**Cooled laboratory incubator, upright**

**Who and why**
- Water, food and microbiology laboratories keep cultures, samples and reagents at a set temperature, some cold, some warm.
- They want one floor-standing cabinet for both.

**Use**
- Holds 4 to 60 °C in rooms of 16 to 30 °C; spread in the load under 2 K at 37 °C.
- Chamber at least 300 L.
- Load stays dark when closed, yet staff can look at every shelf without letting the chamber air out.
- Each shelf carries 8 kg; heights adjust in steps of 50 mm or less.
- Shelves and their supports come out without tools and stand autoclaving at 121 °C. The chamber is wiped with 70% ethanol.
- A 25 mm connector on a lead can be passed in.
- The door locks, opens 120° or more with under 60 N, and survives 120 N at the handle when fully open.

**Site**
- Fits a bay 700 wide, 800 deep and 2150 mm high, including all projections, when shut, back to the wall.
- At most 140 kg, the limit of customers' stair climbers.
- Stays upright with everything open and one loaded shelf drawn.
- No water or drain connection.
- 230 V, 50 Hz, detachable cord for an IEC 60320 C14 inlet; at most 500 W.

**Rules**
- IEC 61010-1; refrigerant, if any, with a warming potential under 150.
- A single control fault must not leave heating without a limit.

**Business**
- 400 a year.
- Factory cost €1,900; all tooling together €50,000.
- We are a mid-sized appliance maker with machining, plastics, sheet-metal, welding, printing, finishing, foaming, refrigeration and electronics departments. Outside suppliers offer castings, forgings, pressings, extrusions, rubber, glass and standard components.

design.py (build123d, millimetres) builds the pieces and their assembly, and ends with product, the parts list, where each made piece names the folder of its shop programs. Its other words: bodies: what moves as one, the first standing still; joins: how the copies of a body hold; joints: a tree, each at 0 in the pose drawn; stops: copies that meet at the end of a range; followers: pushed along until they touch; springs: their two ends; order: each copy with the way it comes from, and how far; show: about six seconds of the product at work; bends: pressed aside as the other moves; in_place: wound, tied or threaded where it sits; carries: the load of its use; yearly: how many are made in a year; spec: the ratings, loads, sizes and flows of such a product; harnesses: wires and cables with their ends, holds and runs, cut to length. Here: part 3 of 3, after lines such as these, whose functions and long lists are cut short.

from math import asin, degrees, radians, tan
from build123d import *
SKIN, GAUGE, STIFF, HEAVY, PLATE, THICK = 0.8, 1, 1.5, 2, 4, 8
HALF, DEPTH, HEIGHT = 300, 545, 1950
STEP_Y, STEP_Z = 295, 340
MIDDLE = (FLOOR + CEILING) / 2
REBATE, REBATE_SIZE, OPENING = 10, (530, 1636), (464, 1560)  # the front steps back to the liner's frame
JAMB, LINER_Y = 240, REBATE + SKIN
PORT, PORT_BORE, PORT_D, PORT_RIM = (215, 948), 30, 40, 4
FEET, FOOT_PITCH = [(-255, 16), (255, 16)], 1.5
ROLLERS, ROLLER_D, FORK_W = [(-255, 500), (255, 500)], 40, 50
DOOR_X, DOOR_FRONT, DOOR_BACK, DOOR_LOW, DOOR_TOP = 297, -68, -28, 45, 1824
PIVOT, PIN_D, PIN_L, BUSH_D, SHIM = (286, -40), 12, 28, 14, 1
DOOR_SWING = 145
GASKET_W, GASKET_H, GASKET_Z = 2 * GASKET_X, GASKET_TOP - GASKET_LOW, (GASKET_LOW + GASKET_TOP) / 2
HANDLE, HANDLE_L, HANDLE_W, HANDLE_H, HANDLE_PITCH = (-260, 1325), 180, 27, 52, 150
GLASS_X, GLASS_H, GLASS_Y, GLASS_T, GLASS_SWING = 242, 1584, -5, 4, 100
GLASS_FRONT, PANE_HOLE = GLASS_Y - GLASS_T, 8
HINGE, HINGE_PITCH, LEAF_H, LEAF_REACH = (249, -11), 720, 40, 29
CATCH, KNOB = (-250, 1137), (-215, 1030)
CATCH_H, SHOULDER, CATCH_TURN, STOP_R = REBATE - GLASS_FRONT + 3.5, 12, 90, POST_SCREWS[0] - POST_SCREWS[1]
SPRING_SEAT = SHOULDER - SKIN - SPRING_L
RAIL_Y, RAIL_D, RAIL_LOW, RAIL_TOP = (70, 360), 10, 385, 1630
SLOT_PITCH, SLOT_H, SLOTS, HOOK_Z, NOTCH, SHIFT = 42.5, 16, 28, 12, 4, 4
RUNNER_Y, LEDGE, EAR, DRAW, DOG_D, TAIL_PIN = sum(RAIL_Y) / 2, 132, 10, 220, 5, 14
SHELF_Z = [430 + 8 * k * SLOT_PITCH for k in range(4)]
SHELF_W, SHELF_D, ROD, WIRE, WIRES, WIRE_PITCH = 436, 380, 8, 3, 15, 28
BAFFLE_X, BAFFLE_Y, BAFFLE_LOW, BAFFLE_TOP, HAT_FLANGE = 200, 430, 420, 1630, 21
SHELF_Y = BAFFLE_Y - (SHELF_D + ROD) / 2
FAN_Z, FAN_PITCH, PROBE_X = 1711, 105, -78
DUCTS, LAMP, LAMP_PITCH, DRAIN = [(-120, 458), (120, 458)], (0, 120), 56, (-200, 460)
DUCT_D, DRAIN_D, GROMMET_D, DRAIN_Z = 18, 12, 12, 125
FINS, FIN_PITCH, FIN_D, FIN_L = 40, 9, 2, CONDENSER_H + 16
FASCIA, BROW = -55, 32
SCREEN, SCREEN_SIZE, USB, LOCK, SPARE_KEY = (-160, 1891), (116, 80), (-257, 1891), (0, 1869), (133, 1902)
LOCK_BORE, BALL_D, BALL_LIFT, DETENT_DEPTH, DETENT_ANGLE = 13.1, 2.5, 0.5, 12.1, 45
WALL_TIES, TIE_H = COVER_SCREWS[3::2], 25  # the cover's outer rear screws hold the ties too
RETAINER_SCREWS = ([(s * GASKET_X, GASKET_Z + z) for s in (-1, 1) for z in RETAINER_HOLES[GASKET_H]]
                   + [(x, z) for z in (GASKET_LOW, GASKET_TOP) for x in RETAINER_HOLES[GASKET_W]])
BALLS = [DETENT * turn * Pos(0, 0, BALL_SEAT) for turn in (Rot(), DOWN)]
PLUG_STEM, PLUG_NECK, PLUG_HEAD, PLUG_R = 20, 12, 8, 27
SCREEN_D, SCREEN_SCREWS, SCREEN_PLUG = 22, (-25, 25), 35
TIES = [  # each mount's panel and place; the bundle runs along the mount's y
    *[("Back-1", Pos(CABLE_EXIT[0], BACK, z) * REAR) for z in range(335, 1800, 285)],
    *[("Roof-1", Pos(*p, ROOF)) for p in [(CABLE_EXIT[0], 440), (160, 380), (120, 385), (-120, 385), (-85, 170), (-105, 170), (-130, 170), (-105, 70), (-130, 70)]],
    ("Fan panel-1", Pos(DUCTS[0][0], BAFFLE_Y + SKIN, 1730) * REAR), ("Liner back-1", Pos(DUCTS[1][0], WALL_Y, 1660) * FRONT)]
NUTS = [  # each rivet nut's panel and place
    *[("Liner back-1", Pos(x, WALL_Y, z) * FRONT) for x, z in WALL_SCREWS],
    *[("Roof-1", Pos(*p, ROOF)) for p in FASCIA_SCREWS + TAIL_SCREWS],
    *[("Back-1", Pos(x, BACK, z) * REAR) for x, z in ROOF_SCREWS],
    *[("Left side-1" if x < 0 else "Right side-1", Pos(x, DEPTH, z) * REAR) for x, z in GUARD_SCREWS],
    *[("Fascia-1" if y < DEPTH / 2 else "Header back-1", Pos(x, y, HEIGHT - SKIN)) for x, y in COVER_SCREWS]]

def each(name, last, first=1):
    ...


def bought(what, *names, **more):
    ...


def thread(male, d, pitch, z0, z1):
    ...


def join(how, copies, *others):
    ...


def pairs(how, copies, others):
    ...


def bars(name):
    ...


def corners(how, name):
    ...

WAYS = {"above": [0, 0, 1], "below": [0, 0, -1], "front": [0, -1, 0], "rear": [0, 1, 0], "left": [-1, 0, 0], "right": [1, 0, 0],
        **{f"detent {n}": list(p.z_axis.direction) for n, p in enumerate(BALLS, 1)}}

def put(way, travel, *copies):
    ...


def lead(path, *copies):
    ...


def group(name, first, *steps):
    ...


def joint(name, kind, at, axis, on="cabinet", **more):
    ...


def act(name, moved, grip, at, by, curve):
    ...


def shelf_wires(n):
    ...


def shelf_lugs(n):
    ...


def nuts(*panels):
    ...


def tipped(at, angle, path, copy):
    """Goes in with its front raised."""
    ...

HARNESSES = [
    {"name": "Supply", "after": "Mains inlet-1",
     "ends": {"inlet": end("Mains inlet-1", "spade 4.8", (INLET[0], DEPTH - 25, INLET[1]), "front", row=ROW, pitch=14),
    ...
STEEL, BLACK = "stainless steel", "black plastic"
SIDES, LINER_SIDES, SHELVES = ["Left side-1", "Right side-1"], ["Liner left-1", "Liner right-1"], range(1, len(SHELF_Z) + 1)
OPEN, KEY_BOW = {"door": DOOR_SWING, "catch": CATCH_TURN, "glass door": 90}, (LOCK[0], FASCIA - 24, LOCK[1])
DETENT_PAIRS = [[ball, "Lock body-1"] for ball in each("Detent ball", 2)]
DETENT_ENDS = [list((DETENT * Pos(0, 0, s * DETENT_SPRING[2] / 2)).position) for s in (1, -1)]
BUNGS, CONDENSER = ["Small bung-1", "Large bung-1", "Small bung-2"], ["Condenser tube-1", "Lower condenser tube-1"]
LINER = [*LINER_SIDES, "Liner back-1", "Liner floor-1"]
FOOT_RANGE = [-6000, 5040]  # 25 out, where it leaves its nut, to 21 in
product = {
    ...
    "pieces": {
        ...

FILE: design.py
        # the machine screws of both doors are set with threadlocker
        **bought("ISO7380 M4x30", "Post screw", material="stainless steel 304"),
        **bought("ISO7380 M4x14", "Pane screw", material="stainless steel 304"), **bought("ISO7380 M4x16", "Knob screw", material="stainless steel 304"),
        **bought("ISO7380 M6x12", "Bracket screw", material="stainless steel 304"), **bought("ISO2338 4x40", "Hinge pin", material="stainless steel 304"),
        **bought("ISO7380 M5x50", "Handle screw", material="stainless steel 304"), **bought("INSERT M5x8", "Handle insert"),
        **bought("ISO4762 M4x5", "Stop screw", material="stainless steel 304"), **bought("hardened dowel pin ISO 8734, 10 x 20", "Stop peg", material="stainless steel 420"),
        **bought("ISO4017 M6x16", "Bracket bolt"), **bought("ISO4017 M6x30", "Mount bolt"),
        **bought("ISO7045 M3x6", "Board screw", "Clamp screw"), **bought("ISO7045 M4x6", "Cam screw"),
        **bought("ISO4035 M8x1", "Thin nut", material="stainless steel 304"), **bought("ISO4032 M4", "Earth nut", material="stainless steel 304"),
        **bought("STUD M4x16", "Duct earth stud", material="stainless steel 420"),
        **bought("projection weld screw M4 x 16", "Earth stud", material="stainless steel 304", threads=thread(True, 4, 0.7, 1, 16 - SKIN)),
        **bought("STANDOFF M3x12", "Standoff"), **bought("DIN6799 6", "Axle clip"), **bought("grooved clevis pin 8 x 55", "Axle", material="steel"),
        **bought("NYLON M4", "Hinge washer"), **bought("nylon shoulder washer 4.2 x 7.6 x 16", "Pane washer", material="PA6", finish="white plastic"),
        **bought("penny washer 4.3 x 16 x 1.5", "Clamp washer", material="stainless steel 304"),
        **bought("flanged plain bush 12 x 14 x 12, PTFE on steel", "Pivot bush", material="steel"),
        **bought("shim washer DIN 988 12 x 18 x 1", "Door shim", material="stainless steel 304"),  # as many as the door's height asks
        **bought("shim washer DIN 988 12 x 18 x 0.5", "Thin shim", material="stainless steel 304"),
        **bought("toothed lock washer DIN 6797 A 4.3", "Toothed washer", material="stainless steel 304"),
        **bought("large washer ISO 7093, 6.4 x 18", "Mount washer", material="steel"), **bought("large washer ISO 7093, 4.3 x 12", "Cam washer", material="steel"),
        **bought("weld nut DIN 929 M10", "Foot nut", material="stainless steel 304", threads=thread(False, 10, FOOT_PITCH, 0, 8)),
        **bought("weld nut DIN 929 M6", "Mount nut", material="stainless steel 304", threads=thread(False, 6, 1, 0, 5)),
        **bought("shoulder screw 5 x 12, M4 with locking patch", "Shoulder screw", material="stainless steel 304", threads=thread(True, 4, 0.7, -SHOULDER, -SHOULDER - 6)),
        **bought("lock nut M40 x 1.5", "Port nut", material="PA6", finish=BLACK, threads=thread(False, PORT_D, 1.5, 0, 6)),
        **bought("panel nut M19 x 1", "Lock nut", material="steel", threads=thread(False, 19, 1, 0, 4)),
        **bought("levelling foot M10 x 50", "Foot", finish=BLACK, material="steel", grams=70, threads=thread(True, 10, FOOT_PITCH, 20, 70)),
        **bought("grommet 7 x 12", "Pipe grommet", material="rubber EPDM", finish="black rubber"),
        **bought("GLAND M12", "Cable gland"), **bought("lock nut M12 x 1.5", "Gland nut", material="PA6", finish=BLACK, threads=thread(False, 12, 1.5, 0, 5)),
        **bought("duckbill drain valve for 12 mm pipe", "Drain valve", material="silicone", finish="black rubber"),
        **bought("closed-cell insulating tape 50 x 3, self-adhesive", "Lagging", material="foam", finish="black rubber"),
        **bought("split sponge grommet 4 x 17.5", "Small bung", material="foam", finish="black rubber"),
        **bought("split sponge grommet 6 x 17.5", "Large bung", material="foam", finish="black rubber"),
        **bought("compressor grommet 16", "Rubber mount", material="rubber NR", finish="black rubber"),
        **bought("spacer sleeve 9 x 6.6 x 18", "Mount sleeve", material="steel"),
        **bought("flexible magnet strip 10 x 3", "Magnet long", finish="dark grey plastic", grams=180),
        **bought("flexible magnet strip 10 x 3, short", "Magnet short", finish="dark grey plastic", grams=60),
        **bought("hermetic compressor R290, 230 V 120 W, with starter and overload cut-out", "Compressor", finish="black paint", material="steel", grams=7200),
        **bought("filter drier 15 g, 6 to 2 mm", "Drier", material="copper", finish="copper", grams=45),
        **bought("suction accumulator 30 x 80, with baffle, 8 mm sockets", "Accumulator", material="copper", finish="copper", grams=50),
        **bought("tubular air heater 230 V 250 W, on mounting straps", "Heater", material="stainless steel 304", finish="blackened steel", grams=330),
        **bought("bimetal thermal cut-out 85 C, 250 V 10 A", "Cut-out", finish=BLACK, grams=8),
        **bought("axial fan 120 x 25, 12 V 4 W, PWM, for 85 C", "Fan", "Fan rotor", material="PBT-GF30", finish=BLACK),
        **bought("Pt1000 temperature sensor M8 x 1", "Probe", finish=BLACK, grams=25, threads=thread(True, 8, 1, 0, -10)),
        **bought("LED lamp 12 V 3.5 W", "Lamp", finish="white plastic", grams=30),
        **bought("4.3 inch touchscreen display 12 V 3 W, serial, with USB host", "Touchscreen", finish=BLACK, grams=160,
                 threads=[{"male": False, "d": 3, "pitch": 0.5, "from": [0, SCREEN_D, z], "to": [0, SCREEN_D - 8, z]} for z in SCREEN_SCREWS]),
        **bought("USB-A panel socket, snap-in, with lead", "USB socket", finish=BLACK, material="PA6", grams=6),
        **bought("cam lock 19 mm, quarter turn", "Lock body", finish="chrome", material="zinc", threads=thread(True, 19, 1, 0, -15)),
        **bought("cam lock 19 mm, quarter turn", "Lock plug", finish="chrome", material="zinc", threads=thread(False, 4, 0.7, -18.4, -12.4)),
        # the detent comes in the lock, greased
        **bought("BALL 2.5", "Detent ball"),
        **bought("compression spring 0.45 x 2.4 x 12, 14 active coils, 4 N/mm, 9.6 N as fitted", "Detent spring", material="spring steel"),
        **bought("key of the cam lock", "Key", finish="nickel", material="nickel silver"),
        **bought("adhesive tape 14 mm", "Key tape", finish="#c8b820 plastic", material="PVC", prop=True),
        **bought("inductive proximity sensor M8 x 1, 12 V, NPN, 4 mm", "Door sensor", finish="nickel", grams=15, threads=thread(True, 8, 1, 0, 30)),
        **bought("mains inlet C14 with fuse T4A and two-pole switch, 250 V, snap-in", "Mains inlet", finish=BLACK, material="PA6", grams=35),
        **bought("adhesive cable tie mount 19 x 19", "Tie mount", finish="white plastic", material="PA6"),
    },
    "bodies": {
        "cabinet": ["Base-1"],
        "door": ["Door skin-1", "Door pan-1", "Door foam-1", "Handle-1", "Stop peg-1", *each("Door plate", 2), *each("Pivot bush", 2),
                 *each("Retainer screw", len(RETAINER_SCREWS)), *each("Handle insert", 2), *each("Handle sleeve", 2),
                 *each("Handle screw", 2), *bars("Retainer"), *bars("Gasket"), *bars("Magnet")],
        "glass door": ["Glass door-1", "Knob-1", *each("Hinge leaf", 3), *each("Hinge pad", 3), *each("Pane washer", 7), *each("Clamp washer", 7),
                       *each("Pane screw", 6), "Knob screw-1"],
        "catch": ["Catch-1"], "lock": ["Lock plug-1", "Lock cam-1", "Cam washer-1", "Toothed washer-5", "Cam screw-1"], "key": ["Key-1"],
        "fan": ["Fan rotor-1"], "plug": ["Port plug-1"], **{f"detent {n}": [f"Detent ball-{n}"] for n in (1, 2)},
        **{f"shelf {n}": [f"Shelf frame-{n}", f"Shelf bar-{n}", *shelf_wires(n), *shelf_lugs(n)] for n in SHELVES},
        **{f"roller {n}": [f"Roller-{n}"] for n in (1, 2)}, **{f"foot {n}": [f"Foot-{n}"] for n in (1, 2)},
    },
    "joins": [
        # spot and projection welds
        *join("weld", [*SIDES, "Back-1", "Kick plate-1", *each("Foot nut", 2), *each("Mount nut", 4), *each("Roller fork", 2)], "Base-1"),
        *join("weld", SIDES, "Back-1", "Roof-1"), ["Back-1", "Roof-1", "weld"],
        *join("weld", each("Rail", 2), LINER_SIDES[0]), *join("weld", each("Rail", 4, 3), LINER_SIDES[1]),
        *join("weld", each("Condenser wire", 2 * FINS) + each("Condenser stay", 2), *CONDENSER), *join("weld", each("Earth stud", 3), "Roof-1"),
        *[j for n in SHELVES for j in join("weld", [f"Shelf bar-{n}", *shelf_wires(n), *shelf_lugs(n)], f"Shelf frame-{n}")],  # each frame's own ends are butt-welded too
        # laser and TIG welds; the pins are plug-welded from the far side and dressed flush
        *join("weld", LINER_SIDES, "Liner back-1", "Liner floor-1"), *join("weld", ["Liner back-1", "Drain-1"], "Liner floor-1"),
        *join("weld", [*LINER_SIDES, "Liner floor-1"], "Kerb-1"), *join("weld", SIDES, "Kick plate-1"), ["Hinge block-1", "Base-1", "weld"],
        *pairs("weld", each("Pivot pin", 2), ["Lower bracket-1", "Upper bracket-1"]), *join("weld", LINER, "Liner frame-1"),
        *join("weld", [*each("Door plate", 2), "Door pan-1"], "Door skin-1"),
        # the refrigerant circuit is silver-brazed by torch, then charged with R290
        *join("solder", ["Accumulator-1", "Reducer-1"], "Evaporator tube-1"), *join("solder", ["Accumulator-1", "Suction line-1"], "Evaporator tail-1"),
        *join("solder", ["Suction line-1", "Discharge line-1"], "Compressor-1"), *join("solder", CONDENSER, "Return bend-1"),
        *pairs("solder", ["Discharge line-1", "Drier-1"], CONDENSER), *join("solder", ["Drier-1", "Reducer-1"], "Capillary-1"),
        # tin-silver solder, with a fillet on both sides of every pass and all along the exchanger
        ["Evaporator tube-1", "Evaporator plate-1", "solder"], ["Capillary-1", "Suction line-1", "solder"],
        # the foam rises in place, and bonds the walls into sealed sandwiches
        *join("overmould", ["Cabinet foam-1"], *SIDES, "Back-1", "Roof-1", "Base-1", "Kick plate-1", *LINER, "Liner frame-1", *bars("Thermal break"),
              *each("Jamb plate", 4), "Screw plate-1", "Port sleeve-1", "Drain-1", *each("Lead-through", 3), *each("Earth stud", 3), *nuts("Liner back-1", "Roof-1", "Back-1")),
        *join("overmould", ["Door foam-1"], "Door skin-1", "Door pan-1", *each("Door plate", 2), *each("Handle sleeve", 2)),
        # polyurethane sealant keeps these in place and tight until the foam has set round them
        *join("glue", ["Screw plate-1", *each("Lead-through", 3)], "Roof-1"), *join("glue", each("Jamb plate", 4) + bars("Thermal break"), "Liner frame-1"),
        *pairs("glue", bars("Thermal break"), [*SIDES, "Roof-1", "Kick plate-1"]),
        # self-adhesive
        *join("glue", bars("Glass seal"), "Liner frame-1"),
        *pairs("glue", each("Lagging", 2), ["Evaporator tail-1", "Evaporator tube-1"]),
        *pairs("glue", each("Tie mount", len(TIES)), [panel for panel, _ in TIES]),
        *join("glue", ["Fascia-1", "Key-2"], "Key tape-1"),
        *corners("weld", "Gasket"),  # hot-plate welds
        *pairs("snap", bars("Gasket"), bars("Retainer")), ["Mains inlet-1", "Header back-1", "snap"], ["USB socket-1", "Fascia-1", "snap"],
        *pairs("press", each("Pivot bush", 2), each("Door plate", 2)), *pairs("press", each("Hinge pin", 3), each("Hinge post", 3)),
        ["Stop peg-1", "Door plate-1", "press"], *join("press", each("Handle insert", 2), "Handle-1"), ["Drain valve-1", "Drain-1", "press"],
        *pairs("crimp", each("Rivet nut", len(NUTS)), [panel for panel, _ in NUTS]), *join("crimp", nuts("Back-1"), "Roof-1"),
        *join("press", each("Standoff", 6), "Chassis-1"), ["Duct earth stud-1", "Heater shield-1", "press"],  # self-clinching, their flush heads left out
        ["Drip tray-1", "Base-1", "rests"],
        *pairs("press", BUNGS, each("Lead-through", 3)),  # sponge, squeezed 26 to 30% round the wires
        *join("rests", each("Runner left", 4), *each("Rail", 2)), *join("rests", each("Runner right", 4), *each("Rail", 4, 3)),
    ],
    "joints": [
        joint("door", "hinge", (*PIVOT, DOOR_LOW), [0, 0, 1], range=[0, DOOR_SWING]),  # the gasket's magnets hold it shut
        joint("catch", "hinge", (CATCH[0], REBATE, CATCH[1]), [0, -1, 0], range=[0, CATCH_TURN], after={"door": DOOR_SWING}, holds_by=["Catch spring-1", "Catch-1"]),
        joint("glass door", "hinge", (*HINGE, MIDDLE), [0, 0, 1], range=[0, GLASS_SWING], after={"door": DOOR_SWING, "catch": CATCH_TURN}),
        joint("lock", "hinge", (LOCK[0], FASCIA, LOCK[1]), [0, 1, 0], range=[0, 90], holds_by=["Detent ball-1", "Lock body-1"]),
        *[joint(f"detent {n}", "slide", p.position, WAYS[f"detent {n}"], on="lock", range=[-BALL_LIFT, 0]) for n, p in enumerate(BALLS, 1)],
        joint("key", "slide", (LOCK[0], FASCIA, LOCK[1]), [0, -1, 0], on="lock", range=[0, 16], comes_out=True),
        joint("fan", "hinge", (0, BAFFLE_Y, FAN_Z), [0, 1, 0]),
        joint("plug", "slide", (-HALF, *PORT), [-1, 0, 0], range=[0, PLUG_STEM], comes_out=True, holds_by=["Port plug-1", "Port sleeve-1"]),
        # a shelf rests in its runners, and is lifted over its stops to come out
        *[joint(f"shelf {n}", "slide", (0, SHELF_Y, z), [0, -1, 0], range=[0, DRAW], lifts_off=True, after=OPEN) for n, z in zip(SHELVES, SHELF_Z)],
        *[joint(f"roller {n}", "hinge", (*p, ROLLER_D / 2), [1, 0, 0]) for n, p in enumerate(ROLLERS, 1)],
        *[joint(f"foot {n}", "screw", (*p, 0), [0, 0, 1], pitch=FOOT_PITCH, range=FOOT_RANGE, comes_out=True) for n, p in enumerate(FEET, 1)],
    ],
    "stops": [
        {"joint": "door", "at": DOOR_SWING, "between": ["Stop peg-1", "Lower bracket-1"]},
        {"joint": "glass door", "at": GLASS_SWING, "between": ["Glass door-1", "Gasket long-1"]},
        *[{"joint": f"foot {n}", "at": FOOT_RANGE[1], "between": [f"Foot-{n}", stop]} for n, stop in enumerate(("Base-1", "Lower bracket-1"), 1)],
        *[{"joint": f"shelf {n}", "at": 0, "between": [f"Shelf frame-{n}", "Baffle-1"]} for n in SHELVES],
        *[{"joint": f"shelf {n}", "at": DRAW, "between": [f"Shelf stop-{2 * n}", f"Runner right-{n}"]} for n in SHELVES],
        *[{"joint": "catch", "at": at, "between": ["Catch-1", "Stop screw-1"]} for at in (0, CATCH_TURN)],
    ],
    "springs": [{"copy": "Catch spring-1", "from": ["catch", [CATCH[0], REBATE - SPRING_SEAT, CATCH[1]]], "to": ["cabinet", [CATCH[0], LINER_Y - SHOULDER, CATCH[1]]]},
                {"copy": "Detent spring-1", "from": ["detent 1", DETENT_ENDS[0]], "to": ["detent 2", DETENT_ENDS[1]]}],
    "followers": [{"joint": f"detent {n}", "between": pair, "toward": 1} for n, pair in enumerate(DETENT_PAIRS, 1)],
    "bends": [[strip, "Glass door-1"] for strip in bars("Glass seal")],
    "order": [
        # shell
        {"put": ["Base-1"]}, put("below", 60, *each("Foot nut", 2), *each("Mount nut", 4), *each("Roller fork", 2), "Hinge block-1"),
        put("above", 50, "Back-1"), put("left", 80, SIDES[0]), put("right", 80, SIDES[1]), put("front", 30, "Kick plate-1"),
        group("roof", "Roof-1", put("below", 50, *each("Earth stud", 3))), put("above", 60, "@roof"), put("below", 20, "Screw plate-1"),
        put("rear", 20, *nuts("Back-1")), put("above", 20, *nuts("Roof-1")),
        # the liner goes in from the front, on the foaming jig's plug
        group("liner", "Liner back-1", put("below", 30, "Liner floor-1"), put("above", 20, "Kerb-1"), put("left", 30, LINER_SIDES[0]), put("right", 30, LINER_SIDES[1]),
              put("front", 400, *each("Rail", 4)), put("front", 30, "Liner frame-1"), put("front", 20, *nuts("Liner back-1")),
              put("rear", 30, *each("Jamb plate", 4)), *[put("front", 40, copy) for copy in bars("Thermal break")]),
        put("front", 520, "@liner"), put("above", 230, "Drain-1"),
        put("left", 80, "Port sleeve-1"), put("right", 20, "Port nut-1"), put("above", 80, *each("Lead-through", 3)),
        put("rear", DEPTH + 10, "Cabinet foam-1"),  # injected as a liquid through the filler hole, and moulded between shell and liner
        put("above", 20, *each("Pipe grommet", 2)), put("below", 20, *each("Pipe grommet", 4, 3)), put("rear", 20, *nuts(*SIDES)),
        put("below", 60, *each("Foot", 2), *each("Roller", 2)), put("right", 70, "Axle-1"), put("left", 70, "Axle-2"),
        put("above", 12, "Axle clip-1"), put("below", 12, "Axle clip-2"),
        put("rear", 20, *each("Wall spacer", 2)), put("rear", 20, *each("Roof screw", 4)), *[put("front", 40, copy) for copy in bars("Glass seal")],
        # refrigeration
        group("evaporator", "Evaporator tube-1", put("below", 20, "Accumulator-1"), put("below", 20, "Evaporator tail-1"), put("front", 40, "Evaporator plate-1")),
        lead([[0, 0, 180], [0, -520, 0]], "@evaporator"), put("front", 20, *each("Duct screw", 4)),
        group("exchanger", "Capillary-1", put("above", 30, "Reducer-1"), put("front", 150, "Suction line-1")),
        lead([[0, 0, -20], [0, 250, 0]], "@exchanger"), put("below", 20, "Drain valve-1"), put("rear", 250, "Drip tray-1"),
        group("condenser", CONDENSER[0], put("front", 20, *each("Condenser stay", 2)), put("rear", 20, CONDENSER[1]), put("rear", 20, *each("Condenser wire", FINS)),
              put("front", 20, *each("Condenser wire", 2 * FINS, FINS + 1)), put("right", 20, "Return bend-1"), put("below", 20, "Discharge line-1", "Drier-1")),
        lead([[0, 0, 40], [0, 200, 0]], "@condenser"), put("rear", 30, *each("Stay screw", 6)),
        group("compressor", "Compressor-1", put("below", 25, *each("Rubber mount", 4)), put("below", 25, *each("Mount sleeve", 4))),
        lead([[10, 0, 0], [0, 200, 0]], "@compressor"), put("above", 10, *each("Mount washer", 4)), put("above", 35, *each("Mount bolt", 4)),
        {"put": each("Lagging", 2), "in_place": "wound"},
        # heater
        group("heater", "Heater shield-1", put("rear", 20, "Duct earth stud-1"), put("front", 30, "Heater-1", "Cut-out-1"),
              put("front", 20, *each("Shield screw", 6))),
        put("front", 520, "@heater"), put("front", 20, *each("Duct screw", 8, 5), "Tie mount-17"),
        # header
        group("chassis", "Chassis-1", put("below", 20, *each("Standoff", 6)), put("above", 20, "Control board-1"),
              put("above", 20, *each("Board screw", 6))),
        put("above", 30, "@chassis"), put("above", 20, *each("Chassis screw", 4), *each("Tie mount", 15, 7)), put("rear", 30, *each("Tie mount", 6)),
        group("header back", "Header back-1", put("above", 20, *nuts("Header back-1")), put("front", 50, "Cable gland-1"), put("rear", 20, "Gland nut-1")),
        put("above", 30, "@header back"), put("above", 20, *each("Header screw", 6, 4)), put("rear", 40, "Mains inlet-1"),
        put("rear", 50, "Recess guard-1"), put("rear", 20, *each("Guard screw", 4)),
        put("above", 20, *each("Toothed washer", 3)), put("front", 20, "Toothed washer-4"), put("above", 20, *each("Earth nut", 3)), put("front", 20, "Earth nut-4"),
        # air duct
        put("front", 520, "Baffle-1"), put("front", 20, *each("Duct screw", 12, 9)),
        group("fan", "Fan panel-1", put("front", 30, "Probe-1", "Fan guard-1"), put("rear", 20, "Thin nut-1", "Tie mount-16"), put("rear", 80, "Fan-1", "Fan rotor-1"),
              put("front", 30, *each("Fan screw", 4))),
        lead([[0, -100, 0], [0, 0, -40], [0, -420, 0]], "@fan"), put("front", 20, *each("Duct screw", 16, 13)), put("below", 60, "Lamp-1"), put("below", 60, *each("Ceiling screw", 2)),
        put("above", 30, *BUNGS),
        # shelves
        *[tipped((0, RAIL_Y[1] + SHIFT, z + SLOT_H), 1.7, [[0, 0, 0.25], [0, -SHIFT, 0], [x, 0, 0], [0, -400, 0]], f"Runner {side}-{n}")
          for n, z in zip(SHELVES, SHELF_Z) for side, x in (("left", 30), ("right", -30))],
        *[step for n, z in zip(SHELVES, SHELF_Z) for step in (
            group(f"shelf {n}", f"Shelf frame-{n}", put("above", 20, f"Shelf bar-{n}"), put("above", 20, *shelf_wires(n), *shelf_lugs(n))),
            tipped((0, SHELF_Y + SHELF_D / 2, z), 1.4, [[0, -460, 0]], f"@shelf {n}"))],
        # glass door
        *[group(f"post {n}", f"Hinge post-{n}", put(way, 20, f"Hinge pin-{n}"), put(way, 40, f"Hinge washer-{n}"))
          for n, way in enumerate(("above", "above", "below"), 1)],
        put("front", 30, "@post 1"), put("front", 30, "@post 2"), put("front", 40, *each("Post screw", 4)),
        group("glass door", "Glass door-1", put("front", 20, *each("Hinge pad", 3), "Knob-1"), put("front", 20, *each("Hinge leaf", 3)),
              put("rear", 20, *each("Pane washer", 7)), put("rear", 20, *each("Clamp washer", 7)), put("rear", 20, *each("Pane screw", 6), "Knob screw-1")),
        lead([[0, 0, 32], [0, -60, 0]], "@glass door"), lead([[0, 0, 32], [0, -60, 0]], "@post 3"), put("front", 40, *each("Post screw", 6, 5)),
        *[put("front", 30, copy) for copy in ("Stop screw-1", "Catch-1", "Catch spring-1", "Shoulder screw-1")],
        # door
        group("door", "Door skin-1", put("rear", 50, *each("Door plate", 2)),
              put("rear", 50, *each("Handle sleeve", 2)), put("rear", 50, "Door pan-1"), {"put": ["Door foam-1"], "in_place": "poured"},
              *[put("rear", 50, copy) for copy in bars("Retainer")], put("rear", 30, *each("Retainer screw", len(RETAINER_SCREWS))),
              group("handle", "Handle-1", put("rear", 20, *each("Handle insert", 2))), put("front", 20, "@handle"), put("rear", 70, *each("Handle screw", 2)),
              group("gasket", "Gasket long-1", put("above", GASKET_H + 30, "Magnet long-1"),
                    *[group(gasket, gasket, put(*way, magnet)) for gasket, magnet, way
                      in zip(bars("Gasket")[1:], bars("Magnet")[1:], [("above", GASKET_H + 30), *[("left", GASKET_W + 30)] * 2])],
                    *[put("rear", 50, bar) for bar in reversed(bars("@Gasket")[1:])]),
              put("rear", 50, "@gasket"), put("below", 30, "Pivot bush-1", "Stop peg-1"), put("above", 30, "Pivot bush-2"),
              group("lower pivot", "Lower bracket-1", put("above", 20, "Pivot pin-1"), put("above", 30, "Door shim-1")), put("below", 30, "@lower pivot")),
        put("front", 150, "@door"), put("below", 20, *each("Bracket bolt", 2)),
        group("upper pivot", "Upper bracket-1", put("below", 20, "Pivot pin-2")),
        *[put("above", 20, shim) for shim in (*each("Door shim", 7, 2), "Thin shim-1")], put("above", 40, "@upper pivot"), put("above", 20, *each("Bracket screw", 2)),
        # the lock, as its maker delivers it
        group("lock", "Lock plug-1", put("detent 1", 20, "Detent spring-1"), *[put(f"detent {n}", 10, f"Detent ball-{n}") for n in (1, 2)], put("rear", 40, "Lock body-1")),
        # fascia and cover
        group("fascia", "Fascia-1", put("above", 20, *nuts("Fascia-1")),
              put("front", 40, "Touchscreen-1", "USB socket-1"), put("front", 40, "@lock"),
              put("rear", 120, "Screen clamp-1", "Lock nut-1"), put("rear", 120, *each("Clamp screw", 2)),
              put("below", 40, "Door sensor-1"), put("above", 30, "Thin nut-2"), put("below", 20, "Thin nut-3"),
              *[put("rear", 120, copy) for copy in ("Lock cam-1", "Cam washer-1", "Toothed washer-5", "Cam screw-1")]),
        put("above", 40, "@fascia"), put("above", 20, *each("Header screw", 3)), put("above", 130, "Header cover-1"), put("above", 30, *each("Wall tie", 2)), put("above", 20, *each("Cover screw", 6)),
        put("left", 40, "Port plug-1"), put("front", 30, "Key-1", "Key-2"), put("front", 20, "Key tape-1"),
    ],
    "harnesses": HARNESSES,
    "show": [
        {"move": {"door": DOOR_SWING}, "seconds": 1.5}, {"light": True, "seconds": 0.3}, {"move": {"catch": CATCH_TURN}, "seconds": 0.5},
        {"move": {"glass door": 90}, "seconds": 1.2}, {"move": {"shelf 3": DRAW}, "seconds": 1}, {"move": {"fan": 1440}, "seconds": 1.5, "steady": True},
    ],
    "carries": [{"on": shelf_wires(n), "newtons": 100} for n in SHELVES],

    "spec": {
        "size": [624, 702, HEIGHT + TIE_H], "grams": 110000, "volts": 230, "watts": 400, "range_c": [3, 70], "hot": {"Heater-1": 220},
        "wetted": [*LINER, "Liner frame-1", "Baffle-1", "Glass door-1", *each("Shelf frame", 4),
                   "Evaporator plate-1", "Evaporator tube-1", "Kerb-1", "Drain-1", "Drip tray-1"],
        "meets": ["water", "ethanol"],
        "mates": [],  # ware stands free on the shelves
        "loads": [{"joint": "door", "newtons": 150}],
        "flows": [{"of": "water", "bar": 0, "in": [*DRAIN, STEP_Z - 2], "out": [*DRAIN, DRAIN_Z + 3], "bore": 10}],
        "acts": [
            act("put the key in", "key", "Key-1", KEY_BOW, ["sprung wafers of a bought lock"], [[16, 1], [10, 3], [1, 3], [0, 5]]),
            act("turn the key", "lock", "Key-1", KEY_BOW, ["Detent spring-1", *DETENT_PAIRS],
                [[90, 0], [89.5, 145], [88, 150], [85, 85], [80, 15], [10, 20], [5, -45], [2, -90], [0.5, -85], [0, 0]]),
            act("door", "door", "Handle-1", (HANDLE[0], DOOR_FRONT - HANDLE_H + 9, HANDLE[1]), [*bars("Magnet"), ["Pivot bush-1", "Door shim-1"]],
                [[0, 0], [0.3, 35], [2, 6], [5, 1], [DOOR_SWING - 1, 1], [DOOR_SWING, 10]]),
            act("turn the catch", "catch", "Catch-1", (CATCH[0] + 22, -20, CATCH[1]), ["Catch spring-1", ["Catch-1", "Liner frame-1"], ["Catch-1", "Glass door-1"]],
                [[0, 0], [3, 7], [27, 8], [70, 4], [CATCH_TURN - 1, 4], [CATCH_TURN, 8]]),
            act("swing the glass", "glass door", "Knob-1", (KNOB[0], GLASS_FRONT - 12, KNOB[1]), [["Hinge leaf-1", "Hinge washer-1"], ["Hinge leaf-1", "Hinge pin-1"]],
                [[0, 0], [1, 0.2], [5, 0.1], [90, 0.1]]),
            act("drawer", "shelf 3", "Shelf frame-3", (WIRE_PITCH / 2, SHELF_Y - SHELF_D / 2, SHELF_Z[2]), [["Shelf frame-3", "Runner left-3"], ["Shelf frame-3", "Runner right-3"]],
                [[0, 0], [2, 3.5], [10, 3], [150, 3], [DRAW, 4.5]]),
            act("pull the port plug", "plug", "Port plug-1", (-HALF - PORT_RIM - PLUG_NECK - PLUG_HEAD / 2, *PORT), [["Port plug-1", "Port sleeve-1"]],
                [[0, 0], [0.5, 32], [5, 10], [9, 1], [PLUG_STEM, 0]]),
        ],
    },
}
